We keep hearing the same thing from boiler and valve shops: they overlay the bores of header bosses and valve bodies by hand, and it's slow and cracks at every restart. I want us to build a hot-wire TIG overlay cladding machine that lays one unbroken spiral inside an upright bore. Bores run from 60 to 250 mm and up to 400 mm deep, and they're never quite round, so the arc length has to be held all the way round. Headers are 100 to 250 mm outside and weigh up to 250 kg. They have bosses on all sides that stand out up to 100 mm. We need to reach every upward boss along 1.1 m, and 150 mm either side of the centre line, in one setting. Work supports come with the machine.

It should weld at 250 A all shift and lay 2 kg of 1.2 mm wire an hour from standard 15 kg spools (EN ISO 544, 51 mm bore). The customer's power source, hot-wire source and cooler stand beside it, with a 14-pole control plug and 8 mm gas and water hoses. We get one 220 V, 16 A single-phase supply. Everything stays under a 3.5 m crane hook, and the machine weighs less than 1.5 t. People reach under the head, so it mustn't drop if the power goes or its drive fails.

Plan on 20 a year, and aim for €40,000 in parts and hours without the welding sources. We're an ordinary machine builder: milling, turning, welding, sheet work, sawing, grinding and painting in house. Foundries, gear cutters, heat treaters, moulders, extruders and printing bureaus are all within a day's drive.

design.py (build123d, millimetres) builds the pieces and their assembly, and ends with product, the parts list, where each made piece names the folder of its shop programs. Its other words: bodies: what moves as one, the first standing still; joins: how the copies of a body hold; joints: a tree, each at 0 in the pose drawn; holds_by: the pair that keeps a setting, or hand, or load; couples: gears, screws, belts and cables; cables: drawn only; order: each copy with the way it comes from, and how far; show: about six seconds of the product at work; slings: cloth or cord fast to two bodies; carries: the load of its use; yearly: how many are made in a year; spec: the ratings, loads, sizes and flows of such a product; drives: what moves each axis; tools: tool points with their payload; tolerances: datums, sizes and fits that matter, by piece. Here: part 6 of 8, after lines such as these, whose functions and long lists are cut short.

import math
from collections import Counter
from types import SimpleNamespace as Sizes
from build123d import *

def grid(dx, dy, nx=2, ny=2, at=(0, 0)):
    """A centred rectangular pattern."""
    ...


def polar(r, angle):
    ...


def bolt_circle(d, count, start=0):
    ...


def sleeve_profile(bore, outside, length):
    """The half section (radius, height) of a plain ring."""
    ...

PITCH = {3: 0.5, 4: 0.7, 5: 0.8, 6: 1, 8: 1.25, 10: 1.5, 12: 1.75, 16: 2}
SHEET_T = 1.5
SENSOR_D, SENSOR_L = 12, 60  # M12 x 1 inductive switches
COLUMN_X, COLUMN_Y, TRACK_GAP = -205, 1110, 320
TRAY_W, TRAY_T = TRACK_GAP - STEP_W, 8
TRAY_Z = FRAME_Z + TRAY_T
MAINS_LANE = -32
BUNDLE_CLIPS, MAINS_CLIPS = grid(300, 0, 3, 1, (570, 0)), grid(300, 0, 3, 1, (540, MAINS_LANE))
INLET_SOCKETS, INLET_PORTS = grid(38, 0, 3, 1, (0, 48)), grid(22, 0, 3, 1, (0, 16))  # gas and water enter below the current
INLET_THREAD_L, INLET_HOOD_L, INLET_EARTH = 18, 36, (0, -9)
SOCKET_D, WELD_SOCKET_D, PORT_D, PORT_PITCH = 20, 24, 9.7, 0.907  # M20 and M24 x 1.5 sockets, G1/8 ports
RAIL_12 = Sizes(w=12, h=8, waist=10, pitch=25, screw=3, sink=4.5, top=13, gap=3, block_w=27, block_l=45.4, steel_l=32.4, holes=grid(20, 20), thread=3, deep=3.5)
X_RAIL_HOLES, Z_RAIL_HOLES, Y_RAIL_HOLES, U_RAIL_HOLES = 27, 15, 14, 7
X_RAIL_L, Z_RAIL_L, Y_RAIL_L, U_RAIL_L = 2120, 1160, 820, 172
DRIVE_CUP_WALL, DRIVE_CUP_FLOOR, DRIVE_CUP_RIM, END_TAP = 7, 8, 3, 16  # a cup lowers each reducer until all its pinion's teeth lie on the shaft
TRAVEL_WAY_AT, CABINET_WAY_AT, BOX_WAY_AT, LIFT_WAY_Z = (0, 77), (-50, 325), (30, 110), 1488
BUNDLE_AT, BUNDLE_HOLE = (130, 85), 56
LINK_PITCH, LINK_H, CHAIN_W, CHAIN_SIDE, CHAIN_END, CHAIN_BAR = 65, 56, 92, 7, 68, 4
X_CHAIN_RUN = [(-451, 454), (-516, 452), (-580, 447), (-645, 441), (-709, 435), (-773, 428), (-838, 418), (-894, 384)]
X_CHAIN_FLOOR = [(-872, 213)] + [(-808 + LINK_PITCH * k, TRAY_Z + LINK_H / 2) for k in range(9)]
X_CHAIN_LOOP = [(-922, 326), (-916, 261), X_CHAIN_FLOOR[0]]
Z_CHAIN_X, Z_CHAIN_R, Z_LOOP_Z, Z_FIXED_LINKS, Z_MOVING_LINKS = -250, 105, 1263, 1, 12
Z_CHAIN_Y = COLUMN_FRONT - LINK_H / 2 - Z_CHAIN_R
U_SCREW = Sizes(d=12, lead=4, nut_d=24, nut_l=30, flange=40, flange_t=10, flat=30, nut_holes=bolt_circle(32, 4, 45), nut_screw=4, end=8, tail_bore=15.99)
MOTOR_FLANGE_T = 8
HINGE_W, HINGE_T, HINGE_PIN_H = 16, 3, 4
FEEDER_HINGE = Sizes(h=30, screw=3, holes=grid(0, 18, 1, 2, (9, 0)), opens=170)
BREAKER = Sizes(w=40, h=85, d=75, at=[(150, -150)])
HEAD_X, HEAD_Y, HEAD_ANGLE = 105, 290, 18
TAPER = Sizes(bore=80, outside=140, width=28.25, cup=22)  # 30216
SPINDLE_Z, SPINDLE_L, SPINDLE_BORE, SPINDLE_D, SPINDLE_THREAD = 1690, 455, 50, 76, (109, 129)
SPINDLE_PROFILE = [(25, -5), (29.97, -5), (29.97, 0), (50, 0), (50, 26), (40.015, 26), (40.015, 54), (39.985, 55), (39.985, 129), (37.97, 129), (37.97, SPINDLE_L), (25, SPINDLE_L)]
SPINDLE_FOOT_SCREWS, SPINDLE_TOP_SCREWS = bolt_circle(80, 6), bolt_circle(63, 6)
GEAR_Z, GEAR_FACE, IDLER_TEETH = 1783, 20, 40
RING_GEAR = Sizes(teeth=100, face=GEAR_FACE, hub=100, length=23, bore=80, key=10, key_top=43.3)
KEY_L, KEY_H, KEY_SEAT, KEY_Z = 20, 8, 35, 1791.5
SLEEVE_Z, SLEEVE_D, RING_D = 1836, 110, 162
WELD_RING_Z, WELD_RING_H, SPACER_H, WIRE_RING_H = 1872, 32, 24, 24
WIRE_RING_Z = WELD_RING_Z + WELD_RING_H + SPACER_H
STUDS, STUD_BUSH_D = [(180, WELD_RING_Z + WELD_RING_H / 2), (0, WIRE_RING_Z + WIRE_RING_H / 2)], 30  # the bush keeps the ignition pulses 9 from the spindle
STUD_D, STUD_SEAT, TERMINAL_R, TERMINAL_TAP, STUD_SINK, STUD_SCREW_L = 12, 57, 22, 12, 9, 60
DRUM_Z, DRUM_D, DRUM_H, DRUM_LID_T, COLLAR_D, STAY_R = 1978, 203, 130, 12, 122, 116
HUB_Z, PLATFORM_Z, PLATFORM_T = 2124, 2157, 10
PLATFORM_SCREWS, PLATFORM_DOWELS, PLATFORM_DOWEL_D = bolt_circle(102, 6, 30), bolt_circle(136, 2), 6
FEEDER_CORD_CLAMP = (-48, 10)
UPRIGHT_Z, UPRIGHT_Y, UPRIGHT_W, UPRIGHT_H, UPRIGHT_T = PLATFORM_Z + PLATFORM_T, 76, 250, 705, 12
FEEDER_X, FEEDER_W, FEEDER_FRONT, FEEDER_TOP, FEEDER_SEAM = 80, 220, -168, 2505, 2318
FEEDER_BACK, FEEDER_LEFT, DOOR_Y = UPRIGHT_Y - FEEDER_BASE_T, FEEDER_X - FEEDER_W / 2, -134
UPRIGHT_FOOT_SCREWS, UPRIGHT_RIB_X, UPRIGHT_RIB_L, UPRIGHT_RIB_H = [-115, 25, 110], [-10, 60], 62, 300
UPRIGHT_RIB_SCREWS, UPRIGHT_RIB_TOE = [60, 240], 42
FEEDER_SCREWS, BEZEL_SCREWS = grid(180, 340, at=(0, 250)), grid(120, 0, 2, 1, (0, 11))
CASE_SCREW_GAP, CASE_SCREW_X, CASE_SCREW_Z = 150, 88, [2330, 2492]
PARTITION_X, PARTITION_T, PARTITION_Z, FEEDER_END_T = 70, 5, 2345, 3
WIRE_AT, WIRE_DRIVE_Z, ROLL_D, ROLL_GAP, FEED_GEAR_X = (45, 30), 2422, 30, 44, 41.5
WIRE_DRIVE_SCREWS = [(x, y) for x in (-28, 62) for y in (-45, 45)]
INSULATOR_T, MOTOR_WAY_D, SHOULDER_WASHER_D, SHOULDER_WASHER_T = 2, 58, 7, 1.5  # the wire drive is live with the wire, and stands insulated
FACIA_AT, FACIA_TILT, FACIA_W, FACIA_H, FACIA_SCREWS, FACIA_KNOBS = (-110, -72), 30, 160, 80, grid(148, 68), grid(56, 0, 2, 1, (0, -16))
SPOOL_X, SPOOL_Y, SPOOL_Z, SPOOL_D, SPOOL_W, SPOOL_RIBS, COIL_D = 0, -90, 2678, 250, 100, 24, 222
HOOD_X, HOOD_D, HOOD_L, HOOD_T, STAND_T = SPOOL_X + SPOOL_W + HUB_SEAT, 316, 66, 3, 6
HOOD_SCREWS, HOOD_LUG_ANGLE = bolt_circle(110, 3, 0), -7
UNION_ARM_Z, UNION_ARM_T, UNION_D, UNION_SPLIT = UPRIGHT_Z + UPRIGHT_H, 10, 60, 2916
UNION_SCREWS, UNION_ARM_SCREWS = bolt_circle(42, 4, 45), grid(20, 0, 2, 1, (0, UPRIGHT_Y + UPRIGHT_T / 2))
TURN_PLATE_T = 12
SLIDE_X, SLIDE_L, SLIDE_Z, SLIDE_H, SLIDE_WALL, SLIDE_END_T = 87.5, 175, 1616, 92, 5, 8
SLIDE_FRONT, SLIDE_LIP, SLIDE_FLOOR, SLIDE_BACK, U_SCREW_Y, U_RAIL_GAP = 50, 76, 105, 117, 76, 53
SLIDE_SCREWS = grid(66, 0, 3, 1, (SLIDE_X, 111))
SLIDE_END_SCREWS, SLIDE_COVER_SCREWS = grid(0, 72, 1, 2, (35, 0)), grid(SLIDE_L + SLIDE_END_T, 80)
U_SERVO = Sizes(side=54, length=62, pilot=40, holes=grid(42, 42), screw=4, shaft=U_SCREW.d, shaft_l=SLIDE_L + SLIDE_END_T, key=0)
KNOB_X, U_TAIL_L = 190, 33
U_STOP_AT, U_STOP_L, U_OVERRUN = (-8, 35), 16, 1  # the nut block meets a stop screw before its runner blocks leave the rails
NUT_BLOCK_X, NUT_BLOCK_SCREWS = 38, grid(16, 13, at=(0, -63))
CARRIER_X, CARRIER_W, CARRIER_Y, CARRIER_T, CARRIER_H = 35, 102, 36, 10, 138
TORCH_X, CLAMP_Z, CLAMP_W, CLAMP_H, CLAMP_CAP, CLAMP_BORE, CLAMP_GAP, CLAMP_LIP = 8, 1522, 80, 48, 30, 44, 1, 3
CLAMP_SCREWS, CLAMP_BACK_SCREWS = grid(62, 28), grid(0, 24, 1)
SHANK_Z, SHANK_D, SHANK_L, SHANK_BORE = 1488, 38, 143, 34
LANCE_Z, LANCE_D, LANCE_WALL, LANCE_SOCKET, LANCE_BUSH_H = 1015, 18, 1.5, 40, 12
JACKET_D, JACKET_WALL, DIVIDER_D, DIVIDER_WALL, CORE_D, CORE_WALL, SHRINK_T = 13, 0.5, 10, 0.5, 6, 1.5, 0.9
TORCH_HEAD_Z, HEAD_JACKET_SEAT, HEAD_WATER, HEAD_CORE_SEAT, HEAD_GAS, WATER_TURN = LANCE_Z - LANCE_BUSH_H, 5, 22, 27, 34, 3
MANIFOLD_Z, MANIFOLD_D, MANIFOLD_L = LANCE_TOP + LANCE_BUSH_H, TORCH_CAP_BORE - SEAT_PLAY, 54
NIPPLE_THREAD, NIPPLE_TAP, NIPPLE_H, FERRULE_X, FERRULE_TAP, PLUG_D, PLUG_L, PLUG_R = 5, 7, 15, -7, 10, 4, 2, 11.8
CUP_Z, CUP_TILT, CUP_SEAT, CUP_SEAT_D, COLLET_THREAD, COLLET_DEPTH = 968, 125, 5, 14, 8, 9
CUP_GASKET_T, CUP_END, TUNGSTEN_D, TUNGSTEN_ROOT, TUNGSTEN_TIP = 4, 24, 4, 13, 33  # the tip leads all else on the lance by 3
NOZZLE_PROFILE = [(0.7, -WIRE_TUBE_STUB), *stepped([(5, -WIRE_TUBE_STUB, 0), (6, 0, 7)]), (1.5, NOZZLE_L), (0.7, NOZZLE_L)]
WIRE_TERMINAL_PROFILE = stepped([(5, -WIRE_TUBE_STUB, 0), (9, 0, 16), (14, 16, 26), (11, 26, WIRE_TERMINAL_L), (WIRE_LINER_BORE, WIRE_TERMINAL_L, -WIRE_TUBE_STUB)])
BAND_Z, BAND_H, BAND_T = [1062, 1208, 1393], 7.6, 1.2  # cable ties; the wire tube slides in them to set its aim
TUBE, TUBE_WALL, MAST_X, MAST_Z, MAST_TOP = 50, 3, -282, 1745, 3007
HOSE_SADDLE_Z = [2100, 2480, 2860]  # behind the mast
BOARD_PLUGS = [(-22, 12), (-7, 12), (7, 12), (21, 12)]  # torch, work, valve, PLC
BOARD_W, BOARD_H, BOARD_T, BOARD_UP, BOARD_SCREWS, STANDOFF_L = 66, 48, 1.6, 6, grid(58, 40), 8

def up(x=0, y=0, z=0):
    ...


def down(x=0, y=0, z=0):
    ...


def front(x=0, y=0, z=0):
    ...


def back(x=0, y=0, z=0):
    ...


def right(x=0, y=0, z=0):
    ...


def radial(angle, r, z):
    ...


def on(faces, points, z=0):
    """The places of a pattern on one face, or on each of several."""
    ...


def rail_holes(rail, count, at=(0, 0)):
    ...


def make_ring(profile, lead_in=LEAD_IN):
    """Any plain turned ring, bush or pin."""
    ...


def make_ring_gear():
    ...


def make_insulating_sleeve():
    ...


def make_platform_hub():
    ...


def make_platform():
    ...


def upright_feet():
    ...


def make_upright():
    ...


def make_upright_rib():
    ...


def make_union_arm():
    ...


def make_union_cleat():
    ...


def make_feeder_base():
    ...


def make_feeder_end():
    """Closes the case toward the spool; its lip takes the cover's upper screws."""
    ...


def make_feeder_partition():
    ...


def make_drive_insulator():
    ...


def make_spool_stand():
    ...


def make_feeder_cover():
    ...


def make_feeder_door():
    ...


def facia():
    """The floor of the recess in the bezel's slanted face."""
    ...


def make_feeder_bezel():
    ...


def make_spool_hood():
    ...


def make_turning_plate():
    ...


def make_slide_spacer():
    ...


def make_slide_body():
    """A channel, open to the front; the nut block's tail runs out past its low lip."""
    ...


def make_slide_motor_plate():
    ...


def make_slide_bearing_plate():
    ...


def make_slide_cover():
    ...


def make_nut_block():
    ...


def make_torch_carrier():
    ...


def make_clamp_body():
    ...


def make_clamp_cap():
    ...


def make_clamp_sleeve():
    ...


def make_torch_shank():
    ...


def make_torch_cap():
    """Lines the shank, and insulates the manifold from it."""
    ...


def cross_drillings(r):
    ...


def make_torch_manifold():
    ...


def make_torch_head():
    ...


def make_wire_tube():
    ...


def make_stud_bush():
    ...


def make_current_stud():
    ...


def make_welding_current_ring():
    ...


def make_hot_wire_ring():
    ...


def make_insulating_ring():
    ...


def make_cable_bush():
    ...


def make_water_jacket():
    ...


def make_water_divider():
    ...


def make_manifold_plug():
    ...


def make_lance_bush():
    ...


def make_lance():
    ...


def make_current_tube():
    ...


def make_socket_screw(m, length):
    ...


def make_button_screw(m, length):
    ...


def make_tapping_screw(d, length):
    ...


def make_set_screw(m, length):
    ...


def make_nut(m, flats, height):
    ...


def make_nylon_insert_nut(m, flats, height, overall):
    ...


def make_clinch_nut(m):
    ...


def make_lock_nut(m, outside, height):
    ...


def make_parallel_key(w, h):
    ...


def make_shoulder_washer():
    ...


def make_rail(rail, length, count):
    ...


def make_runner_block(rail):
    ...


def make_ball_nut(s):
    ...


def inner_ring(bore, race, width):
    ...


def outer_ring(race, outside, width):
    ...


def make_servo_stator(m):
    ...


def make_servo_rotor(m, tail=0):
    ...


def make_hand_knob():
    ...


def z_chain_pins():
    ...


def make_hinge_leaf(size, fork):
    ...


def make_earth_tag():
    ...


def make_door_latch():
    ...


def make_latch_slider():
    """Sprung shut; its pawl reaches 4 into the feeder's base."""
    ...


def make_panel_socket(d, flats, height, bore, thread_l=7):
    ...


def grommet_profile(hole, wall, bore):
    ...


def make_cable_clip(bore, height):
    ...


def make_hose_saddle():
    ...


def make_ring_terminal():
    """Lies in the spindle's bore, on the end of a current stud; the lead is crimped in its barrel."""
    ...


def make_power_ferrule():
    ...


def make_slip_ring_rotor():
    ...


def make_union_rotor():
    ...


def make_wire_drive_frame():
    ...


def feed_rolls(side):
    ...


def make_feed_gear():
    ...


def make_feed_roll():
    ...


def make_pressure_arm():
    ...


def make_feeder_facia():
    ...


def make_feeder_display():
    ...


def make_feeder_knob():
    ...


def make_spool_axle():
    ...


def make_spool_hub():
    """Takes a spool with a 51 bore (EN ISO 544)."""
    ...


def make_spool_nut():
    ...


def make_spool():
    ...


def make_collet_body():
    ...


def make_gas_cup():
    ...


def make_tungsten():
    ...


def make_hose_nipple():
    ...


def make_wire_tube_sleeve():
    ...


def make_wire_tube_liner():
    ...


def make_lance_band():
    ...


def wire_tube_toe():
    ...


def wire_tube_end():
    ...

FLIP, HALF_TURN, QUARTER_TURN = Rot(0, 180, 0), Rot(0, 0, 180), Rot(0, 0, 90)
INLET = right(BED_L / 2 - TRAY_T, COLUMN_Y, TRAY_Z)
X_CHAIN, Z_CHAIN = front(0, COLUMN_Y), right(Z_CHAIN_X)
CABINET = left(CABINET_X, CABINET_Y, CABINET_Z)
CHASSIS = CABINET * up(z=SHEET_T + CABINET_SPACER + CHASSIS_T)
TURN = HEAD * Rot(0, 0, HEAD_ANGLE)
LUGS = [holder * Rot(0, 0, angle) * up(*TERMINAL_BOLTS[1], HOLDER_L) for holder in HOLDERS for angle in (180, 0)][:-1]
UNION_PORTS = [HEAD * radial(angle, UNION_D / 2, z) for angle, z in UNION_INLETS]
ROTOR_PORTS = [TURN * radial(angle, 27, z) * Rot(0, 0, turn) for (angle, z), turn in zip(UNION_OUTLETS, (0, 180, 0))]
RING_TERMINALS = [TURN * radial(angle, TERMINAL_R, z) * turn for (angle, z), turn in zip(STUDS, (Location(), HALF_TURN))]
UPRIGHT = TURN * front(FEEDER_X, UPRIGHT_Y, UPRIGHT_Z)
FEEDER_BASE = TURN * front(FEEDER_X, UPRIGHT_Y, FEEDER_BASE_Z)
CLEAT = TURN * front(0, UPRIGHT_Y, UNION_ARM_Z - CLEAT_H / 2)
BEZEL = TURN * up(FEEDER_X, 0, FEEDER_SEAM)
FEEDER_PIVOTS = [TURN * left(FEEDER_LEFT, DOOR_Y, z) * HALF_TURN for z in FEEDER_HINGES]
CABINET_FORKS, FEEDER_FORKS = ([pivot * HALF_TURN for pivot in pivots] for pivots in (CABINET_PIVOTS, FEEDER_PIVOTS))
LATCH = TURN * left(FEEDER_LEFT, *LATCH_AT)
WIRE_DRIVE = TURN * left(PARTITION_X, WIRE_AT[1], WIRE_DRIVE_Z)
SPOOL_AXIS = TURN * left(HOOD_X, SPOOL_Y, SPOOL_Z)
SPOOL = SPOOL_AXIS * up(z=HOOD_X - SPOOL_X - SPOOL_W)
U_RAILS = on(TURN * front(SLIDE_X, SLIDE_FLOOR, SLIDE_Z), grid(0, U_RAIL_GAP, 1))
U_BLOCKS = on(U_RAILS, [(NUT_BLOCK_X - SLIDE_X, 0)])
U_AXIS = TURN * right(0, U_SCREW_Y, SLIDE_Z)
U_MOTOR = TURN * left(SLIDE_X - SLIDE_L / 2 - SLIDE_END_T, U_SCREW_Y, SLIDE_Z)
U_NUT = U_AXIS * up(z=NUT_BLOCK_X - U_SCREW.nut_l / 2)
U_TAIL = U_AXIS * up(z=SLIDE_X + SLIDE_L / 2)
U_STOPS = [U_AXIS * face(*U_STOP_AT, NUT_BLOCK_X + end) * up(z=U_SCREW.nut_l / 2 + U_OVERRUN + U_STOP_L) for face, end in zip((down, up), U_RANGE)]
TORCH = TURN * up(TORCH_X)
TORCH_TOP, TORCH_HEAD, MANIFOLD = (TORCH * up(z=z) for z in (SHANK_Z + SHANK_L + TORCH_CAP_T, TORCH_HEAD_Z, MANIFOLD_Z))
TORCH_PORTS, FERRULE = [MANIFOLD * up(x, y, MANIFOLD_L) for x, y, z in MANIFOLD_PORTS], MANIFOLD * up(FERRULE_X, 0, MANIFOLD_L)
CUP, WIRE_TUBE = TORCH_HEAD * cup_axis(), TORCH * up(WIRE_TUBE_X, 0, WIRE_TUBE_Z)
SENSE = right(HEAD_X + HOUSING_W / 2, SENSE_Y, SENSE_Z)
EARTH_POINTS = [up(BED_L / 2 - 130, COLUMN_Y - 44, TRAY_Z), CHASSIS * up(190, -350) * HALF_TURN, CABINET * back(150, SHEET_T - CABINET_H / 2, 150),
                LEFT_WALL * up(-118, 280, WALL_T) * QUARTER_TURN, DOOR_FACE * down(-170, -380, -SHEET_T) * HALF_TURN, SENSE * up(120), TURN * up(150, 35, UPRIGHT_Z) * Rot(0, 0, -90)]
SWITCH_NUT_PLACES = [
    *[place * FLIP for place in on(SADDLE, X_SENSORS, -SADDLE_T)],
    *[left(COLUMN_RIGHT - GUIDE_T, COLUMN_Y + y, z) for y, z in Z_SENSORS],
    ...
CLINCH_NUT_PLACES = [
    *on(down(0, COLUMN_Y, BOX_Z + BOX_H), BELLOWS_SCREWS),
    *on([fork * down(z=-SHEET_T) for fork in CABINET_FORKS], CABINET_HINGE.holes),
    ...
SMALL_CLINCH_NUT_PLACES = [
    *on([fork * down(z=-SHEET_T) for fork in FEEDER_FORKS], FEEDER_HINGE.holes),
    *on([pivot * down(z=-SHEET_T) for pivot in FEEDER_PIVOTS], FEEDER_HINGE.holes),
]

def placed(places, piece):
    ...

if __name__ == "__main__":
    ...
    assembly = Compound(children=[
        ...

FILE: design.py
        TURN * right(KEY_SEAT, 0, KEY_Z) * make_parallel_key(RING_GEAR.key, KEY_H),  # Gear key-1
        TURN * down(z=GEAR_Z + GEAR_FACE) * make_ring_gear(),  # Ring gear-1
        TURN * up(z=GEAR_Z + GEAR_FACE) * make_lock_nut(TAPER.bore, 105, 15),  # Spindle lock nut-1
        TURN * up(z=SLEEVE_Z) * make_insulating_sleeve(),  # Insulating sleeve-1
        *placed([TURN * radial(angle, TERMINAL_R, z) for angle, z in STUDS], make_stud_bush()),  # Stud bush
        TURN * Rot(0, 0, STUDS[0][0]) * up(z=WELD_RING_Z) * make_welding_current_ring(),  # Welding current ring-1
        TURN * Rot(0, 0, STUDS[1][0]) * up(z=WIRE_RING_Z) * make_hot_wire_ring(),  # Hot wire ring-1
        *placed([TURN * up(z=z) for z in (WELD_RING_Z + WELD_RING_H, WIRE_RING_Z + WIRE_RING_H)], make_insulating_ring()),  # Insulating ring
        *placed([TURN * radial(angle, TERMINAL_R, z) for angle, z in STUDS], make_current_stud()),  # Current stud
        *placed([TURN * radial(angle, RING_D / 2 - STUD_SINK, z) for angle, z in STUDS], make_socket_screw(6, STUD_SCREW_L)),  # Socket screw M6x60
        *placed(RING_TERMINALS, make_ring_terminal()),  # Ring terminal
        *placed([TURN * up(z=UPRIGHT_Z), TURN * down(z=SPINDLE_Z - TURN_PLATE_T)], make_cable_bush()),  # Cable bush
        TURN * up(z=DRUM_Z) * make_slip_ring_rotor(),  # Slip ring rotor-1
        *placed([TURN * radial(angle, SPINDLE_PROFILE[-2][0] + 20, DRUM_Z + DRUM_H + 8) for angle in (0, 270)], make_set_screw(6, 20)),  # Slip ring screw
        TURN * up(z=HUB_Z) * make_platform_hub(),  # Platform hub-1
        *placed(on(TURN, SPINDLE_TOP_SCREWS, PLATFORM_Z - 6.5), make_socket_screw(6, 16)),  # Socket screw M6x16
        TURN * up(z=PLATFORM_Z) * make_platform(),  # Platform-1
        *placed(on(TURN, PLATFORM_SCREWS, UPRIGHT_Z), make_socket_screw(8, 20)),  # Socket screw M8x20
        *placed(on(TURN * down(z=UPRIGHT_Z), PLATFORM_DOWELS), make_ring(sleeve_profile(0, PLATFORM_DOWEL_D, 2 * PLATFORM_T))),  # Platform dowel
        UPRIGHT * up(z=-UPRIGHT_T) * make_upright(),  # Upright-1
        *placed([TURN * right(FEEDER_X + x - UPRIGHT_T / 2, UPRIGHT_Y + UPRIGHT_T, UPRIGHT_Z) for x in UPRIGHT_RIB_X], make_upright_rib()),  # Upright rib
        *placed(on(UPRIGHT, [(x, z) for x in UPRIGHT_RIB_X for z in UPRIGHT_RIB_SCREWS], -6.5), make_socket_screw(6, 16)),  # Socket screw M6x16
        *placed([TURN * down(x, y, PLATFORM_Z) for x, y in upright_feet()], make_socket_screw(6, 25)),  # Socket screw M6x25
        TURN * up(z=UNION_ARM_Z) * make_union_arm(),  # Union arm-1
        TURN * up(z=UNION_SPLIT) * make_union_rotor(),  # Union rotor-1
        *placed([*on(TURN, UNION_ARM_SCREWS, UNION_ARM_Z + UNION_ARM_T), *on(TURN * down(z=UNION_ARM_Z), UNION_SCREWS)], make_socket_screw(5, 20)),  # Socket screw M5x20
        CLEAT * make_union_cleat(),  # Union cleat-1
        CLEAT * down(z=-UPRIGHT_T) * make_socket_screw(5, 20),  # Socket screw M5x20
        *placed([UNION_PORTS[0], ROTOR_PORTS[0]], make_panel_socket(PORT_D, 14, 22, 8)),  # Union fitting
        FEEDER_BASE * make_feeder_base(),  # Feeder base-1
        TURN * down(FEEDER_X, FEEDER_FRONT + SHEET_T, FEEDER_TOP) * make_feeder_end(),  # Feeder end-1
        *placed(CLINCH_NUT_PLACES, make_clinch_nut(4)),  # Clinch nut
        WIRE_DRIVE * up(z=-INSULATOR_T - PARTITION_T) * make_feeder_partition(),  # Feeder partition-1
        WIRE_DRIVE * up(z=-INSULATOR_T) * make_drive_insulator(),  # Drive insulator-1
        TURN * up(*WIRE_AT, FEEDER_TOP) * make_ring(grommet_profile(16, FEEDER_END_T, 8), 0),  # Wire grommet-1
        TURN * right(HOOD_X, SPOOL_Y, SPOOL_Z) * make_spool_stand(),  # Spool stand-1
        *placed(on(FEEDER_BASE * FLIP, FEEDER_SCREWS, UPRIGHT_T), make_socket_screw(5, 18)),  # Feeder screw
        WIRE_DRIVE * make_wire_drive_frame(),  # Wire drive frame-1
        WIRE_DRIVE * make_pressure_arm(),  # Pressure arm-1
        WIRE_DRIVE * up(FEED_GEAR_X) * make_feed_gear(),  # Feed gear-1
        WIRE_DRIVE * up(*feed_rolls(1)[0]) * make_feed_roll(),  # Lower feed roll-1
        WIRE_DRIVE * up(*feed_rolls(1)[1]) * make_feed_roll(),  # Upper feed roll-1
        *placed(on(WIRE_DRIVE, WIRE_DRIVE_SCREWS, 6), make_shoulder_washer()),  # Shoulder washer
        *placed(on(WIRE_DRIVE, WIRE_DRIVE_SCREWS, 6 + SHOULDER_WASHER_T), make_socket_screw(5, 16)),  # Socket screw M5x16
        BEZEL * make_feeder_bezel(),  # Feeder bezel-1
        *placed(on(FEEDER_BASE * FLIP, BEZEL_SCREWS), make_tapping_screw(4.2, 16)),  # Bezel screw
        BEZEL * facia() * make_feeder_facia(),  # Feeder facia-1
        BEZEL * facia() * make_feeder_display(),  # Feeder display-1
        *placed(on(BEZEL * facia(), FACIA_KNOBS, 1.5), make_feeder_knob()),  # Feeder knob
        *placed(on(BEZEL * facia(), FACIA_SCREWS, 1.5), make_tapping_screw(2.9, 9.5)),  # Tapping screw 2.9x9.5
        TURN * back(FEEDER_X, FEEDER_FRONT, FEEDER_SEAM) * make_feeder_cover(),  # Feeder cover-1
        *placed(on(TURN * front(CASE_SCREW_X, FEEDER_FRONT, CASE_SCREW_Z[1]), grid(CASE_SCREW_GAP, 0, 2, 1)), make_button_screw(4, 8)),  # Button screw M4x8
        *placed(on(TURN * front(CASE_SCREW_X, FEEDER_FRONT, CASE_SCREW_Z[0]), grid(CASE_SCREW_GAP, 0, 2, 1)), make_tapping_screw(4.2, 13)),  # Feeder lug screw
        TURN * right(FEEDER_LEFT, 0, FEEDER_SEAM) * make_feeder_door(),  # Feeder door-1
        *placed(FEEDER_PIVOTS, make_hinge_leaf(FEEDER_HINGE, False)),  # Feeder hinge leaf
        *placed(FEEDER_FORKS, make_hinge_leaf(FEEDER_HINGE, True)),  # Feeder hinge fork
        *placed(on(FEEDER_FORKS + FEEDER_PIVOTS, FEEDER_HINGE.holes, HINGE_T), make_button_screw(3, 8)),  # Feeder hinge screw
        *placed(SMALL_CLINCH_NUT_PLACES, make_clinch_nut(3)),  # Small clinch nut
        LATCH * make_door_latch(),  # Door latch-1
        LATCH * make_latch_slider(),  # Latch slider-1
        SPOOL_AXIS * make_spool_hood(),  # Spool hood-1
        *placed(on(SPOOL_AXIS * HALF_TURN, HOOD_SCREWS, HOOD_T), make_button_screw(5, 8)),  # Hood screw
        SPOOL_AXIS * make_spool_axle(),  # Spool axle-1
        SPOOL_AXIS * down(z=-STAND_T) * make_nylon_insert_nut(12, 18, 10.8, 14.4),  # Axle nut-1
        SPOOL_AXIS * make_spool_hub(),  # Spool hub-1
        SPOOL * make_spool(),  # Spool-1
        SPOOL * up(z=5) * make_ring(sleeve_profile(132, COIL_D, SPOOL_W - 11), 0),  # Wire coil-1
        SPOOL * up(z=SPOOL_W - 11) * make_spool_nut(),  # Spool nut-1
        TURN * up(z=SPINDLE_Z - TURN_PLATE_T) * make_turning_plate(),  # Turning plate-1
        *placed(on(TURN * down(z=SPINDLE_Z - TURN_PLATE_T + 6.5), SPINDLE_FOOT_SCREWS), make_socket_screw(6, 16)),  # Socket screw M6x16
        TURN * up(*SLIDE_SCREWS[1], SLIDE_Z + SLIDE_H / 2) * make_slide_spacer(),  # Slide spacer-1
        TURN * front(SLIDE_X, SLIDE_BACK, SLIDE_Z) * make_slide_body(),  # Slide body-1
        *placed(on(TURN, SLIDE_SCREWS, SPINDLE_Z - 6.5), make_socket_screw(6, 30)),  # Slide screw
        *placed(U_RAILS, make_rail(RAIL_12, U_RAIL_L, U_RAIL_HOLES)),  # U rail
        *placed(on(U_RAILS, rail_holes(RAIL_12, U_RAIL_HOLES), RAIL_12.h - RAIL_12.sink), make_socket_screw(3, 10)),  # U rail screw
        U_MOTOR * FLIP * make_slide_motor_plate(),  # Slide motor plate-1
        U_TAIL * make_slide_bearing_plate(),  # Slide bearing plate-1
        *placed(on([U_MOTOR * HALF_TURN, U_TAIL * up(z=SLIDE_END_T)], SLIDE_END_SCREWS), make_socket_screw(4, 16)),  # Socket screw M4x16
        *placed(U_STOPS, make_set_screw(5, U_STOP_L)),  # U stop screw
        U_MOTOR * make_servo_stator(U_SERVO),  # U servo-1
        U_MOTOR * make_servo_rotor(U_SERVO, U_TAIL_L),  # U ball screw-1
        U_TAIL * make_ring(outer_ring(10.6, 16, 5), 0.2),  # U tail outer ring-1
        U_TAIL * make_ring(inner_ring(U_SCREW.end, 10.6, 5), 0.2),  # U tail inner ring-1
        U_AXIS * up(z=KNOB_X) * make_hand_knob(),  # Hand knob-1
        U_AXIS * front(0, -9, KNOB_X + 7) * make_set_screw(4, 5),  # Knob screw-1
        TURN * front(SLIDE_X, SLIDE_FRONT, SLIDE_Z) * make_slide_cover(),  # Slide cover-1
        *placed(on(TURN * front(SLIDE_X, SLIDE_FRONT, SLIDE_Z), SLIDE_COVER_SCREWS, SHEET_T), make_button_screw(3, 8)),  # Slide cover screw
        *placed(U_BLOCKS, make_runner_block(RAIL_12)),  # U runner block
        U_NUT * make_nut_block(),  # Nut block-1
        *placed(on(U_BLOCKS, RAIL_12.holes, SLIDE_FLOOR - SLIDE_FRONT - 10), make_socket_screw(3, 35)),  # U block screw
        U_NUT * Rot(0, 0, 90) * make_ball_nut(U_SCREW),  # U ball nut-1
        *placed([*on(U_MOTOR, U_SERVO.holes, MOTOR_FLANGE_T), *on(U_NUT * FLIP, U_SCREW.nut_holes, U_SCREW.flange_t)], make_socket_screw(4, 16)),  # Socket screw M4x16
        TURN * front(CARRIER_X, CARRIER_Y + CARRIER_T, CLAMP_Z) * make_torch_carrier(),  # Torch carrier-1
        *placed(on(TURN * back(NUT_BLOCK_X, U_SCREW_Y - 3, SLIDE_Z), NUT_BLOCK_SCREWS), make_socket_screw(5, 35)),  # Carrier screw
        TORCH * up(z=CLAMP_Z) * make_clamp_body(),  # Clamp body-1
        *placed(on(TORCH * back(0, CARRIER_Y + CARRIER_T, CLAMP_Z + CLAMP_H / 2), CLAMP_BACK_SCREWS), make_socket_screw(6, 20)),  # Socket screw M6x20
        TORCH * up(z=CLAMP_Z) * make_clamp_cap(),  # Clamp cap-1
        *placed(on(TORCH * front(0, 6.5 - CLAMP_CAP, CLAMP_Z + CLAMP_H / 2), CLAMP_SCREWS), make_socket_screw(6, 35)),  # Clamp screw
        TORCH * up(z=CLAMP_Z - CLAMP_LIP) * make_clamp_sleeve(),  # Clamp sleeve-1
        TORCH * up(z=SHANK_Z) * make_torch_shank(),  # Torch shank-1
        TORCH * up(z=SHANK_Z + SHANK_L) * make_torch_cap(),  # Torch cap-1
        MANIFOLD * make_torch_manifold(),  # Torch manifold-1
        *placed([MANIFOLD * place for place in cross_drillings(PLUG_R)], make_manifold_plug()),  # Manifold plug
        FERRULE * make_power_ferrule(),  # Power ferrule-1
        TORCH_HEAD * up(z=WATER_TURN - HEAD_WATER) * make_water_divider(),  # Water divider-1
        TORCH_HEAD * up(z=-HEAD_JACKET_SEAT) * make_water_jacket(),  # Water jacket-1
        TORCH_HEAD * make_ring(sleeve_profile(JACKET_D, JACKET_D + 2 * SHRINK_T, MANIFOLD_Z - TORCH_HEAD_Z), 0),  # Jacket sleeve-1
        TORCH_HEAD * make_lance_bush(),  # Lance bush-1
        *placed(TORCH_PORTS, make_hose_nipple()),  # Torch fitting
        TORCH * up(z=LANCE_Z) * make_lance(),  # Lance-1
        TORCH_HEAD * up(z=-HEAD_CORE_SEAT) * make_current_tube(),  # Current tube-1
        TORCH_HEAD * make_torch_head(),  # Torch head-1
        *placed([TORCH * up(z=z) for z in BAND_Z], make_lance_band()),  # Lance band
        WIRE_TUBE * make_wire_tube(),  # Wire tube-1
        WIRE_TUBE * make_wire_tube_sleeve(),  # Wire tube sleeve-1
        WIRE_TUBE * make_wire_tube_liner(),  # Wire tube liner-1
        TORCH * wire_tube_toe() * make_ring(NOZZLE_PROFILE, 0),  # Wire nozzle-1
        TORCH * wire_tube_end() * make_ring(WIRE_TERMINAL_PROFILE, 0),  # Hot wire contact-1
        CUP * make_collet_body(),  # Collet body-1
        CUP * up(z=CUP_SEAT) * make_ring(sleeve_profile(COLLET_THREAD, CUP_SEAT_D - 0.3, CUP_GASKET_T), 0),  # Cup insulator-1
        CUP * make_gas_cup(),  # Gas cup-1
        CUP * make_tungsten(),  # Tungsten-1
        *placed([place * QUARTER_TURN for place in [*on(up(0, COLUMN_Y, TRAY_Z), MAINS_CLIPS), TURN * up(*FEEDER_CORD_CLAMP, UPRIGHT_Z)]], make_cable_clip(11, LINK_H / 2)),  # Cord clamp
        *placed([back(MAST_X, HEAD_Y + TUBE / 2, z) for z in HOSE_SADDLE_Z], make_hose_saddle()),  # Hose saddle
        *placed(EARTH_POINTS, make_ring([(0, 0), (5, 0), (5, 1.5), (3, 1.5), (3, 12), (0, 12)], 0)),  # Earth stud

        *placed([stud * up(z=1.5) for stud in EARTH_POINTS], make_earth_tag()),  # Earth tag
        *placed([stud * up(z=2.5) for stud in EARTH_POINTS], make_nylon_insert_nut(6, 10, 5.2, 7)),  # Earth nut
        *placed(SWITCH_NUT_PLACES, make_nut(SENSOR_D, 18, 6)),  # Switch nut
    ])


# ---- Materials, finishes and bought units
S235, DC01, C45, ALLOY, STAINLESS = "mild steel S235", "steel DC01", "steel C45", "alloy steel 42CrMo4", "stainless steel 304"
AL6061, AL5052, LAMINATE = "aluminium 6061-T6", "aluminium 5052-H32", "phenolic laminate"
BLUE, FEEDER_BLUE, GREY, BEIGE, WHITE, DARK, BLACK_PAINT = "#3371bd paint", "#4174b4 paint", "#c9cfd8 paint", "#cdd2cd paint", "#e2e5e6 paint", "#45484e paint", "#1c1e22 paint"
STEEL, BLACK_STEEL, ZINC, NICKEL, BRIGHT, ALUMINIUM = "ground steel", "blackened steel", "zinc steel", "nickel", "stainless steel", "aluminium"
BLACK_PLASTIC, GREY_PLASTIC, IVORY, PALE_GREEN, TAN = "black plastic", "grey plastic", "#b9b3a6 plastic", "#bcc4ae plastic", "#bfa588 plastic"
RED, GREEN, YELLOW = "#d8434e plastic", "#169c7c plastic", "#ecc94b plastic"
X_GUIDE, Z_GUIDE = (f"profile rail and carriage 30, standard, {length} long, 38.7 kN" for length in (X_RAIL_L, Z_RAIL_L))
Y_GUIDE = f"profile rail and carriage 25, standard, {Y_RAIL_L} long, 26.5 kN"
U_GUIDE = f"profile rail and carriage miniature 12, long block, {U_RAIL_L} long, 3.72 kN, 36 N m"
Z_BALL_SCREW = "ball screw and nut 32 x 5, thread 1250 long, 18.8 kN"
Y_BALL_SCREW = "ball screw and nut 20 x 5, thread 640 long, 15.2 kN"
X_GEARMOTOR = "AC servo motor 220 V 750 W, 2.39 N m, 17 bit absolute encoder, with planetary reducer 80, 20:1, 120 N m, on taper roller bearings, 4.5 kN radial"
C_GEARMOTOR = "AC servo motor 220 V 200 W, 0.64 N m, 17 bit absolute encoder, with planetary reducer 60, 40:1, 40 N m"
Z_SERVO_MOTOR = "AC servo motor 220 V 1 kW, 3.18 N m, 17 bit absolute encoder, spring brake 24 V"
SCREW_BRAKE = "spring-applied brake size 08, 8 N m, 24 V 25 W, bore 20"
Y_SERVO_MOTOR = "AC servo motor 220 V 400 W, 1.27 N m, 17 bit absolute encoder"
U_ACTUATOR = "servo motor 220 V 100 W, 0.32 N m, with 17 bit multi-turn absolute encoder and integral ball screw and nut 12 x 4"
WIRE_DRIVE_UNIT = "four-roll wire drive with planetary gearbox motor 24 V 40 W and encoder, 3 N m at 60 rpm"
FEED_CONTROLLER = "wire feed speed controller 24 V 5 A with display and two knobs"
TAPER_BEARING = "taper roller bearing 30216, 80 x 140 x 28.25"
SLIP_RING = "through-bore slip ring 76 x 203, 24 circuits of 10 A"
ROTARY_UNION = "three-passage rotary union for gas and water, G1/8"
TRAVEL_CHAIN, LIFT_CHAIN = "nylon energy chain 45 x 78, R110, 19 links with lock pins", "closed nylon energy chain 45 x 78, R105, 18 links"
SENSOR, PUSH_IN = "inductive proximity switch M12 x 1, 24 V, range 4", "push-in fitting G1/8, 8 mm"
CABINET_DOOR_HINGE, FEEDER_DOOR_HINGE = "surface hinge 32 x 60", "surface hinge 32 x 30"
QUARTER_TURN_LOCK, SLIDE_LATCH = "quarter-turn cabinet lock M19 with friction ring", "snap-in flush slide latch 36 x 28, sprung"
TOUCH_PANEL, PUSH_BUTTON = "7 inch touch panel 24 V", "push button head 22 mm"
SELECTOR, EMERGENCY_STOP = "selector switch head 22 mm, 3 positions", "emergency stop head 22 mm, 40 mm mushroom, twist release"
SPOOL_HOLDER, WIRE_SPOOL = "spool holder 50 with friction brake", "spool of 1.2 mm coppered welding wire, 15 kg"
ELECTRODE_SET = "stubby TIG collet body M8, 400 A, with insulator, size 6 ceramic cup and 4.0 lanthanated tungsten"


def made(folder, material, finish, **more):
    return {"folder": folder, "material": material, "finish": finish, **more}


def bought(name, finish, grams, **more):
    return {"bought": name, "finish": finish, "grams": grams, **more}


def standard(name, finish=BLACK_STEEL):
    return {"bought": name, "finish": finish}


def point(place, x=0, y=0, z=0):
    return [round(v, 4) for v in (place * up(x, y, z)).position]


def heading(place, x=0, y=0, z=1):
    return [round(v, 6) for v in ((place * up(x, y, z)).position - place.position).normalized()]


def male(d, start, end, pitch=None):
    return [{"male": True, "d": d, "pitch": pitch or PITCH[d], "from": [0, 0, start], "to": [0, 0, end]}]


def female(places, d, depth, pitch=None):
    return [{"male": False, "d": d, "pitch": pitch or PITCH[d], "from": point(place), "to": point(place, z=-depth)} for place in places]


def block_threads(rail):
    return female(on(up(z=rail.top), rail.holes), rail.thread, rail.deep)


def reducer_threads(reducer, motor):
    return female(on(down(), reducer.holes), reducer.screw, 14) + female(on(up(z=reducer.length), motor.holes), motor.screw, 14)


def shaft_thread(reducer):
    return female([down(z=-reducer.shaft)], reducer.end_screw, END_TAP)


def union_ports(ports, r):
    return female([radial(angle, r, z - UNION_SPLIT) for angle, z in ports], PORT_D, 9, PORT_PITCH)


PORT_THREAD, SENSOR_THREAD, BARREL_THREAD = male(PORT_D, 0, -7, PORT_PITCH), male(SENSOR_D, 0, SENSOR_L, 1), male(22, -1, -16, 1.5)

# ---- What moves as one: pieces and their counts
BODIES = {
    "bed": {"Bed beam": 2, "Cross beam": 5, "Beam cap": 4, "Foot sole": 6, "Foot cheek": 12, "Foot web": 6, "Step beam": 2, "Step cap": 4, "Deck": 1, "Table": 1,
        "Chain tray": 1, "Inlet plate": 1, "X rail strip": 2, "Rack bar": 1, "Limit dog": 2, "X rail": 2, "X rail screw": 54, "Rack": 1, "Rack screw": 13, "Cover post": 4,
        "Cover post screw": 8, "Buffer spacer": 4, "Rubber buffer": 4, "Rail cover": 2, "Rail cover screw": 16, "Timber block": 1, "Mains inlet": 1, "Inlet hood": 1,
        "Welding socket": 1, "Hot wire socket": 1, "Bundle clamp": 3, "Inlet fitting": 3, "Travel chain fixed run": 1, "Tray screw": 2, "Stand base": 2, "Stand tube": 2,
        "Stand cap": 2, "Stand stop": 2, "Stand rib": 4, "Ball castor": 36, "Stand bolt": 12, "Vee base": 2, "Vee block": 2, "Vee screw": 4, "Stop base": 1, "Stop plate": 1,
        "Stop rib": 2, "Fixture bolt": 12, "Sample pipe": 1, "Cord clamp": 3, "Earth stud": 1, "Earth tag": 1, "Earth nut": 1},
    "column": {"X runner block": 4, "Bridge block": 4, "Bridge screw": 16, "Saddle": 1, "X drive plate": 1, "X drive cup": 1, "X drive plate screw": 4, "Pinion guard": 1,
        "Guard screw": 2, "Saddle screw": 16, "X reducer": 1, "X servo": 1, "X drive screw": 8, "Column base": 1, "Column dowel": 2, "Column bolt": 6, "Column front": 1,
        "Column back": 1, "Column left wall": 1, "Column right wall": 1, "Pulley hood": 1, "Column rib": 3, "Column cap": 1, "Column gusset": 4, "Z rail strip": 2,
        "Motor shelf": 1, "Z rail": 2, "Z rail screw": 30, "Z stop screw": 2, "Column grommet": 3, "Guide wall grommet": 1, "Cap grommet": 1, "Service plug": 2,
        "Z thrust housing": 1, "Z thrust cap": 1, "Z cap screw": 4, "Z thrust outer rings": 1, "Z tail housing": 1, "Z tail outer ring": 1, "Z housing bolt": 4, "Z servo": 1,
        "Z servo screw": 4, "Z motor plate": 1, "Z motor plate screw": 4, "Jack bar": 1, "Jack screw": 2, "Belt switch": 1, "Z brake plate": 1, "Brake plate screw": 4,
        "Z brake": 1, "Z brake screw": 3, "Belt": 1, "Foot box": 1, "Foot box lid": 1, "Foot box floor": 1, "Foot box screw": 4, "Bellows": 1, "Bellows screw": 2,
        "Chain pedestal": 1, "Travel chain moving run": 1, "Chain lock pin": 16, "Pedestal screw": 2, "Lift chain fixed run": 1, "Lift chain foot screw": 2,
        "Cabinet shell": 1, "Cabinet roof": 1, "Cabinet floor": 1, "Cabinet frame": 1, "Side lip": 2, "Cross lip": 2, "Cabinet spacer": 8, "Mounting plate": 1,
        "Cabinet bolt": 4, "Servo drive": 5, "PLC": 1, "Power supply": 1, "Safety relay": 1, "Breaker": 1, "Mains filter": 1, "Contactor": 1, "Terminal strip": 1,
        "Wiring duct": 2, "Control gear screw": 28, "Floor grommet": 1, "Lid grommet": 1, "Blind grommet": 1, "Welder socket": 1, "Welder socket screw": 4,
        "Cabinet hinge fork": 2, "Cabinet hinge screw": 4, "Limit switch": 4, "Clinch nut": 6, "Earth stud": 3, "Earth tag": 3, "Earth nut": 3, "Switch nut": 5},
    "x pinion": {"X reducer shaft": 1, "X pinion": 1, "X pinion washer": 1, "X pinion screw": 1},
    "x rotor": {"X rotor": 1},
    "z screw": {"Z ball screw": 1, "Z thrust inner rings": 1, "Z bearing spacer": 1, "Z lock nut": 1, "Z tail inner ring": 1, "Z circlip": 1, "Z screw key": 2,
        "Screw pulley": 1, "Pulley screw": 1, "Z brake rotor": 1},
    "lift": {"Z ball nut": 1, "Z nut bracket": 1, "Z nut screw": 6, "Bellows screw": 2, "Lift chain moving run": 1, "Lift chain head screw": 2, "Lift plate": 1,
        "Z runner block": 4, "Z block screw": 16, "Y runner block": 4, "Y block screw": 16, "Arm bracket": 1, "Chain arm": 1, "Arm screw": 4, "Cable tie plate": 1,
        "Tie plate screw": 2, "Y ball nut": 1, "Y nut bracket": 1, "Y nut screw": 6, "Bracket screw": 8},
    "z rotor": {"Z rotor": 1, "Motor pulley": 1, "Pulley screw": 1},
    "cabinet door": {"Door gasket": 1, "Cabinet door": 1, "Cabinet cooler": 1, "Cooler screw": 4, "Cabinet lock": 1, "Cabinet lock nut": 1, "Cabinet hinge leaf": 2,
        "Cabinet hinge screw": 4, "Clinch nut": 4, "Earth stud": 1, "Earth tag": 1, "Earth nut": 1},
    "cabinet lock": {"Lock insert": 1, "Lock tongue": 1, "Tongue screw": 1},
    "ram": {"Ram tube": 1, "Y rail strip": 2, "Ram flange": 1, "Ram end plate": 1, "Y motor plate": 1, "Y motor plate screw": 4, "Y rail": 2, "Y rail screw": 28,
        "Cable clip": 2, "Limit switch": 2, "Y stop screw": 2, "Ram grommet": 1, "Ram end grommet": 1, "Ram plug": 2, "Housing grommet": 1, "Y thrust housing": 1,
        "Y thrust cap": 1, "Y cap screw": 4, "Y thrust outer rings": 1, "Y tail housing": 1, "Y tail outer ring": 1, "Y housing bolt": 4, "Y servo": 1, "Y servo screw": 4,
        "Housing floor": 1, "Housing left side": 1, "Housing right side": 1, "Housing back": 1, "Flange bolt": 6, "Flange dowel": 2, "Housing roof": 1, "C drive plate": 1,
        "C drive cup": 1, "Roof screw": 8, "Housing cover": 1, "Housing cover screw": 4, "Bearing cartridge": 1, "Seal cover": 1, "Lip seal": 1, "Cartridge screw": 6,
        "Spindle bearing cup": 2, "Idler post": 1, "Idler post screw": 4, "Idler washer": 1, "Idler screw": 1, "C reducer": 1, "C servo": 1, "C drive screw": 8,
        "Index switch": 1, "Low brush post": 2, "High brush post": 2, "Brush post screw": 8, "Brush holder": 4, "Holder screw": 8, "Brush": 4, "Brush spring": 4,
        "Cable lug": 7, "Terminal bolt": 7, "Torque stay": 2, "Slip ring stator": 1, "Frame pad": 2, "Frame bar": 1, "Frame mast": 1, "Frame knee": 1, "Frame top": 1,
        "Frame gusset": 1, "Panel hanger": 1, "Frame screw": 4, "Union plate": 1, "Union plate screw": 4, "Union stator": 1, "Union top screw": 2, "Union elbow": 2,
        "Panel shell": 1, "Panel floor": 1, "Panel roof": 1, "Panel front": 1, "Hanger screw": 4, "Panel grommet": 1, "Panel face": 1, "Panel face screw": 4, "Touch panel": 1,
        "Touch glass": 1, "Screen clip": 4, "Button barrel": 14, "Power lens": 1, "Welding lens": 1, "White cap": 1, "Green cap": 4, "Yellow cap": 5, "Stop mushroom": 1,
        "Start mushroom": 1, "Selector barrel": 1, "Selector knob": 1, "Emergency barrel": 1, "Emergency mushroom": 1, "Contact block": 16, "Sensing box": 1,
        "Sensing box screw": 4, "Work sense post": 1, "Board standoff": 4, "Arc voltage board": 1, "Board screw": 4, "Gas valve": 1, "Gas valve screw": 2, "Union fitting": 1,
        "Clinch nut": 4, "Hose saddle": 3, "Earth stud": 1, "Earth tag": 1, "Earth nut": 1, "Switch nut": 3},
    "y screw": {"Y ball screw": 1, "Y thrust inner rings": 1, "Y bearing spacer": 1, "Y lock nut": 1, "Y tail inner ring": 1, "Y circlip": 1, "Y coupling": 1, "Y rotor": 1},
    "head": {"Spindle bearing cone": 2, "Spindle": 1, "Gear key": 1, "Ring gear": 1, "Spindle lock nut": 1, "Insulating sleeve": 1, "Stud bush": 2, "Welding current ring": 1,
        "Hot wire ring": 1, "Insulating ring": 2, "Current stud": 2, "Stud screw": 2, "Ring terminal": 2, "Cable bush": 2, "Slip ring rotor": 1, "Slip ring screw": 2,
        "Platform hub": 1, "Hub screw": 6, "Platform": 1, "Platform screw": 6, "Platform dowel": 2, "Upright": 1, "Upright rib": 2, "Upright rib screw": 4,
        "Upright foot screw": 5, "Union arm": 1, "Union cleat": 1, "Cleat screw": 1, "Union rotor": 1, "Union arm screw": 6, "Union fitting": 1, "Union elbow": 2,
        "Feeder base": 1, "Feeder end": 1, "Clinch nut": 2, "Feeder partition": 1, "Spool stand": 1, "Feeder screw": 4, "Wire drive frame": 1, "Pressure arm": 1,
        "Wire drive screw": 4, "Drive insulator": 1, "Shoulder washer": 4, "Wire grommet": 1, "Feeder bezel": 1, "Bezel screw": 2, "Feeder facia": 1, "Feeder display": 1,
        "Feeder knob": 2, "Facia screw": 4, "Feeder cover": 1, "Feeder cover screw": 2, "Feeder lug screw": 2, "Feeder hinge fork": 2, "Feeder hinge screw": 4,
        "Small clinch nut": 4, "Spool hood": 1, "Hood screw": 3, "Spool axle": 1, "Axle nut": 1, "Turning plate": 1, "Turning plate screw": 6, "Slide spacer": 1,
        "Slide body": 1, "Slide screw": 3, "U rail": 2, "U rail screw": 14, "Slide motor plate": 1, "Slide bearing plate": 1, "Slide end screw": 4, "U stop screw": 2,
        "U servo": 1, "U tail outer ring": 1, "Slide cover": 1, "Slide cover screw": 4, "U drive screw": 4, "Cord clamp": 1, "Earth stud": 1, "Earth tag": 1, "Earth nut": 1},
    "idler": {"Idler gear": 1, "Idler bush": 1},
    "c pinion": {"C reducer shaft": 1, "C pinion": 1, "C pinion washer": 1, "C pinion screw": 1},
    "c rotor": {"C rotor": 1},
    "feed gear": {"Feed gear": 1},
    "lower roll": {"Lower feed roll": 1},
    "upper roll": {"Upper feed roll": 1},
    "feeder door": {"Feeder door": 1, "Feeder hinge leaf": 2, "Feeder hinge screw": 4, "Small clinch nut": 4, "Door latch": 1},
    "feeder latch": {"Latch slider": 1},
    "spool": {"Spool hub": 1, "Spool": 1, "Wire coil": 1, "Spool nut": 1},
    "u screw": {"U ball screw": 1, "U tail inner ring": 1, "Hand knob": 1, "Knob screw": 1},
    "slide": {"U runner block": 2, "Nut block": 1, "U block screw": 8, "U ball nut": 1, "U drive screw": 4, "Torch carrier": 1, "Carrier screw": 4, "Clamp body": 1,
        "Clamp back screw": 2, "Clamp cap": 1, "Clamp screw": 4, "Clamp sleeve": 1, "Torch shank": 1, "Torch cap": 1, "Power ferrule": 1, "Water divider": 1,
        "Torch fitting": 3, "Lance": 1, "Current tube": 1, "Torch head": 1, "Lance band": 3, "Wire tube": 1, "Wire nozzle": 1, "Hot wire contact": 1, "Gas cup": 1,
        "Tungsten": 1, "Collet body": 1, "Cup insulator": 1, "Torch manifold": 1, "Manifold plug": 2, "Water jacket": 1, "Jacket sleeve": 1, "Lance bush": 1,
        "Wire tube sleeve": 1, "Wire tube liner": 1},
}
# A screw that serves in several places is one piece; its uses stand in the order of its copies.
USES = {
    "Button screw M4x8": ["Rail cover screw", "Bellows screw", "Housing cover screw", "Panel face screw", "Feeder cover screw"],
    "Button screw M5x10": ["Foot box screw", "Cooler screw"],
    "Socket screw M4x16": ["Slide end screw", "U drive screw"],
    "Socket screw M5x10": ["Tray screw", "Lift chain head screw"],
    "Socket screw M5x16": ["Z cap screw", "Brake plate screw", "Y servo screw", "C pinion screw", "Wire drive screw"],
    "Socket screw M5x20": ["Jack screw", "C drive screw", "Brush post screw", "Union arm screw", "Cleat screw"],
    "Socket screw M6x16": ["Z servo screw", "Roof screw", "Union plate screw", "Hub screw", "Upright rib screw", "Turning plate screw"],
    "Socket screw M6x20": ["X drive screw", "Z motor plate screw", "Y block screw", "Y rail screw", "Y nut screw", "Clamp back screw"],
    "Socket screw M6x25": ["Rack screw", "Upright foot screw"],
    "Socket screw M6x60": ["Guard screw", "Stud screw"],
    "Socket screw M8x20": ["X drive plate screw", "Z block screw", "Idler post screw", "Platform screw"],
    "Socket screw M8x25": ["X rail screw", "Z nut screw", "Arm screw", "Y motor plate screw"],
    "Socket screw M8x30": ["Saddle screw", "Z rail screw", "Bracket screw"],
    "Socket screw M8x35": ["Cartridge screw", "Frame screw"],
    "Tapping screw 2.9x9.5": ["Gas valve screw", "Facia screw"],
}
COUNTS = sum(map(Counter, BODIES.values()), Counter())


def copies(name, numbers=None):
    """The copies of a piece, or of one use of a screw."""
    piece, uses = next((entry for entry in USES.items() if name in entry[1]), (name, [name]))
    before = sum(COUNTS[use] for use in uses[:uses.index(name)])
    return [f"{piece}-{before + k}" for k in numbers or range(1, COUNTS[name] + 1)]


BODY_COPIES, taken = {}, Counter()
for body_name, members in BODIES.items():
    BODY_COPIES[body_name] = [copy for name, count in members.items() for copy in copies(name)[taken[name]:taken[name] + count]]
    taken.update(members)
RIGHT, LEFT, REAR, FRONT, ABOVE, BELOW = [1, 0, 0], [-1, 0, 0], [0, 1, 0], [0, -1, 0], [0, 0, 1], [0, 0, -1]
HEAD_RIGHT, HEAD_REAR, HEAD_LEFT, HEAD_FRONT = ([*polar(1, HEAD_ANGLE + angle), 0] for angle in (0, 90, 180, 270))


def head_move(x, y, z):
    return point(Rot(0, 0, HEAD_ANGLE), x, y, z)


def put(what, way=None, travel=None, **more):
    """A step of the assembly; a piece's name stands for all its copies."""
    names = [copy for name in ([what] if isinstance(what, str) else what) for copy in (copies(name) if name in COUNTS else [name])]
    return {"put": names, **(more or {"from": way, "travel": travel})}


def joined(how, first, second, pairs=((1, 1),)):
    return [[f"{first}-{a}", f"{second}-{b}", how] for a, b in pairs]


def hinge(name, carrier, place, moves=None, **more):
    return {"name": name, "type": "hinge", "on": carrier, "moves": moves or name, "at": point(place), "axis": heading(place), **more}


def slide(name, carrier, moves, place, axis, travel):
    return {"name": name, "type": "slide", "on": carrier, "moves": moves, "at": point(place), "axis": axis, "range": travel}


def follows(follower, drive, ratio, first, second, **more):
    return {"follows": follower, "drive": drive, "ratio": ratio, "between": [f"{first}-1", f"{second}-1"], **more}


# ---- Cables and hoses; a route is a list of corners, each with the body that carries it
SHEATH, BLUE_HOSE, RED_HOSE, EARTH_LEAD = "black rubber", "#2f86d6 plastic", "#c8353f plastic", "#8fb53a plastic"


def route(body, *corners, frame=Location()):
    return [(body, (frame * up(*corner)).position) for corner in corners]


def lane(trunk, *offset):
    """A route beside a trunk; the offset is square to its first leg."""
    legs = [(b - a).normalized() for (_, a), (_, b) in zip(trunk, trunk[1:])]
    offset, corners = Vector(offset), []
    for (body, corner), before, after in zip(trunk, legs[:1] + legs, legs + legs[-1:]):
        offset -= before * (offset.dot(before + after) / before.dot(before + after))
        corners.append((body, corner + offset))
    return corners


def cable(d, corners, finish=SHEATH, radius=80):
    """Rounds each corner of a route as widely as its legs allow."""
    legs = [b - a for (_, a), (_, b) in zip(corners, corners[1:])]
    turns = [0, *[math.tan(math.radians(a.get_angle(b)) / 2) for a, b in zip(legs, legs[1:])], 0]
    room = [(leg.length - 1) / (a + b + 0.001) for leg, a, b in zip(legs, turns, turns[1:])]
    points = [(*corners[0], legs[0])]
    for k, (body, corner) in enumerate(corners[1:-1]):
        back_off = turns[k + 1] * min(radius, room[k], room[k + 1])
        ends = ((legs[k], -back_off), (legs[k + 1], back_off)) if back_off > 1 else ((legs[k], 0),)
        points += [(body, corner + leg.normalized() * step, leg) for leg, step in ends]
    points.append((*corners[-1], legs[-1]))
    return {"d": d, "finish": finish, "through": [[body, [round(v, 1) for v in at], [round(v, 3) for v in leg.normalized()]] for body, at, leg in points]}


def into(body, place, run=30):
    """The last straight run into a plug, terminal or fitting."""
    return route(body, (0, 0, run), (0, 0, 0), frame=place)


def out_of(body, place, run=30):
    return into(body, place, run)[::-1]


def plug(motor, m, k):
    return motor * back(18 * k - 9, m.side / 2 + 10, 7 * m.length / 8 - 10)


def terminal(device, k=0, x=0, side=-1):
    return into("column", CHASSIS * up(*device.at[k]) * up(x, side * (device.h / 2 - 8), device.d + 8), WIRING_H - device.d - 8)


def lug(k, run=50):
    return into("ram", LUGS[k] * right(27, 0, 6.5), run)


def earth(body, k, run=25):
    return out_of(body, EARTH_POINTS[k] * right(20, 0, 4.5), run)


def past_hinge(door_y, cabinet_y):
    """A length beside the door's hinges, which twists as the door opens."""
    return route("cabinet door", (-215, door_y, 225), frame=CABINET) + route("column", (-215, cabinet_y, 215), frame=CABINET)


def board_terminal(k):
    return route("ram", (0, 42, 36), (0, 0, 36), (0, 0, STANDOFF_L + BOARD_T), frame=SENSE * up(0, BOARD_UP) * up(*BOARD_PLUGS[k]))


WIRING_H, CORES, BUNDLE_FOOT = 205, bolt_circle(32, 17) + bolt_circle(12, 2), (BUNDLE_AT[0], COLUMN_Y + BUNDLE_AT[1])
SHEATH_X, CONDUIT_LANE = 5, (10, -17)  # in the spindle's bore
HOSE_BOW = [(0, 118, 2740), (0, 118, 2560), (25, 205, 2400), (25, 205, 2205)]  # behind the upright, it gives the slide's stroke
TRAVEL_WAY = route("bed", (950, X_CHAIN_FLOOR[-1][1]), X_CHAIN_FLOOR[-1], frame=X_CHAIN) + route("column", *X_CHAIN_LOOP[::-1], X_CHAIN_RUN[-1], *X_CHAIN_RUN[6::-3], (-330, 454), frame=X_CHAIN)
BUNDLE_WAY = route("column", (*BUNDLE_FOOT, 850), (*BUNDLE_FOOT, 908), (178, 1400, 1100)) + route("ram", (200, 1400, 1480), (255, 1180, 1690), (255, 1080, 1945), (200, 920, 1945), (200, 720, 1945))
WELDING_WAY = TRAVEL_WAY + route("column", (-150, 1145, 480), (20, 1145, 480), (*BUNDLE_FOOT, 470)) + BUNDLE_WAY[1:]
CONDUIT_WAY = route("column", (-608, 1160, 1000), (-590, 1160, 900), (-490, 1160, 750), (-377, 1160, 695), (-330, 1160, 680))
RISER = CONDUIT_WAY + route("column", (-230, 1160, 680), (-230, 1100, 850))
LIFT_WAY = (RISER + route("column", (Z_CHAIN_X, 1060, LIFT_WAY_Z), (Z_CHAIN_X, Z_CHAIN_Y + Z_CHAIN_R, LIFT_WAY_Z)) + route("column", z_chain_pins()[0], frame=Z_CHAIN)
            + route("lift", *z_chain_pins()[1:7], (Z_CHAIN_Y - Z_CHAIN_R, 2150), frame=Z_CHAIN) + route("lift", (-150, Z_CHAIN_Y - Z_CHAIN_R, 2142), (-40, 810, 2144), (130, 870, 2146), (150, 1150, 2110))
            + route("ram", (150, 1150, 1945), (150, 810, 1945)))
MAST_WAY = route("ram", (0, 470, 1985), (-135, 400, 1985), (-125, 380, 1850), (-125, 345, 1772), (MAST_X, 340, 1772), (MAST_X, 340, 2000), (MAST_X, 332, 2070), (MAST_X, 332, 2955), (-215, 312, 2991), (-60, 312, 2991))
FRONT_WAY = route("ram", (0, 570, 1950), (-60, 420, 1875), (-75, 200, 1860), (20, 112, 1898), (175, 120, 1900))


def from_cabinet(start, trunk, k, joins_at=0):
    return start[::-1] + lane(trunk, *CORES[k], 0)[joins_at:]


def from_inlet(spot, trunk, across, above, thread_l=7):
    return out_of("bed", INLET * down(*spot, TRAY_T - thread_l), 50) + lane(trunk, 0, across, above)


def down_spindle(x, y, top, bottom=1668):
    return route("head", (x, y, top), (x, y, bottom), frame=TURN)


def into_torch(end):
    """From the spindle's bore through the sleeve and the cap's mouth, down to a nipple or terminal."""
    x, y, z = (TORCH_TOP.inverse() * end).position
    return down_spindle(SHEATH_X + x, y, 1740, 1700) + route("slide", (x, y, 0), (x, y, z), frame=TORCH_TOP)


def over_platform(z):
    return route("head", (55, -27, 2116), (120, -59, 2116), (120, -59, z), (30, -72, z), frame=TURN)


CABLES = [
    # Mains, welding current and hot-wire current
    cable(11, from_inlet(INLET_SOCKETS[0], TRAVEL_WAY, MAINS_LANE, 0, INLET_THREAD_L) + route("column", (-240, COLUMN_Y + MAINS_LANE, 454), (-240, 1135, 680)) + lane(CONDUIT_WAY, 0, -25, 0)[::-1] + terminal(BREAKER)),
    cable(16, from_inlet(INLET_SOCKETS[1], WELDING_WAY, 0, -8) + route("ram", (180, 640, 1945), (-30, 570, 1945), (-85, 400, 1888)) + lug(0, 70)),
    cable(14, lug(1, 45)[::-1] + lug(2, 45)),
    cable(10, from_inlet(INLET_SOCKETS[2], WELDING_WAY, 13, 0) + route("ram", (180, 640, 1965)) + lane(FRONT_WAY, 0, 0, 11) + route("ram", (250, 250, 1912)) + lug(4, 22)),
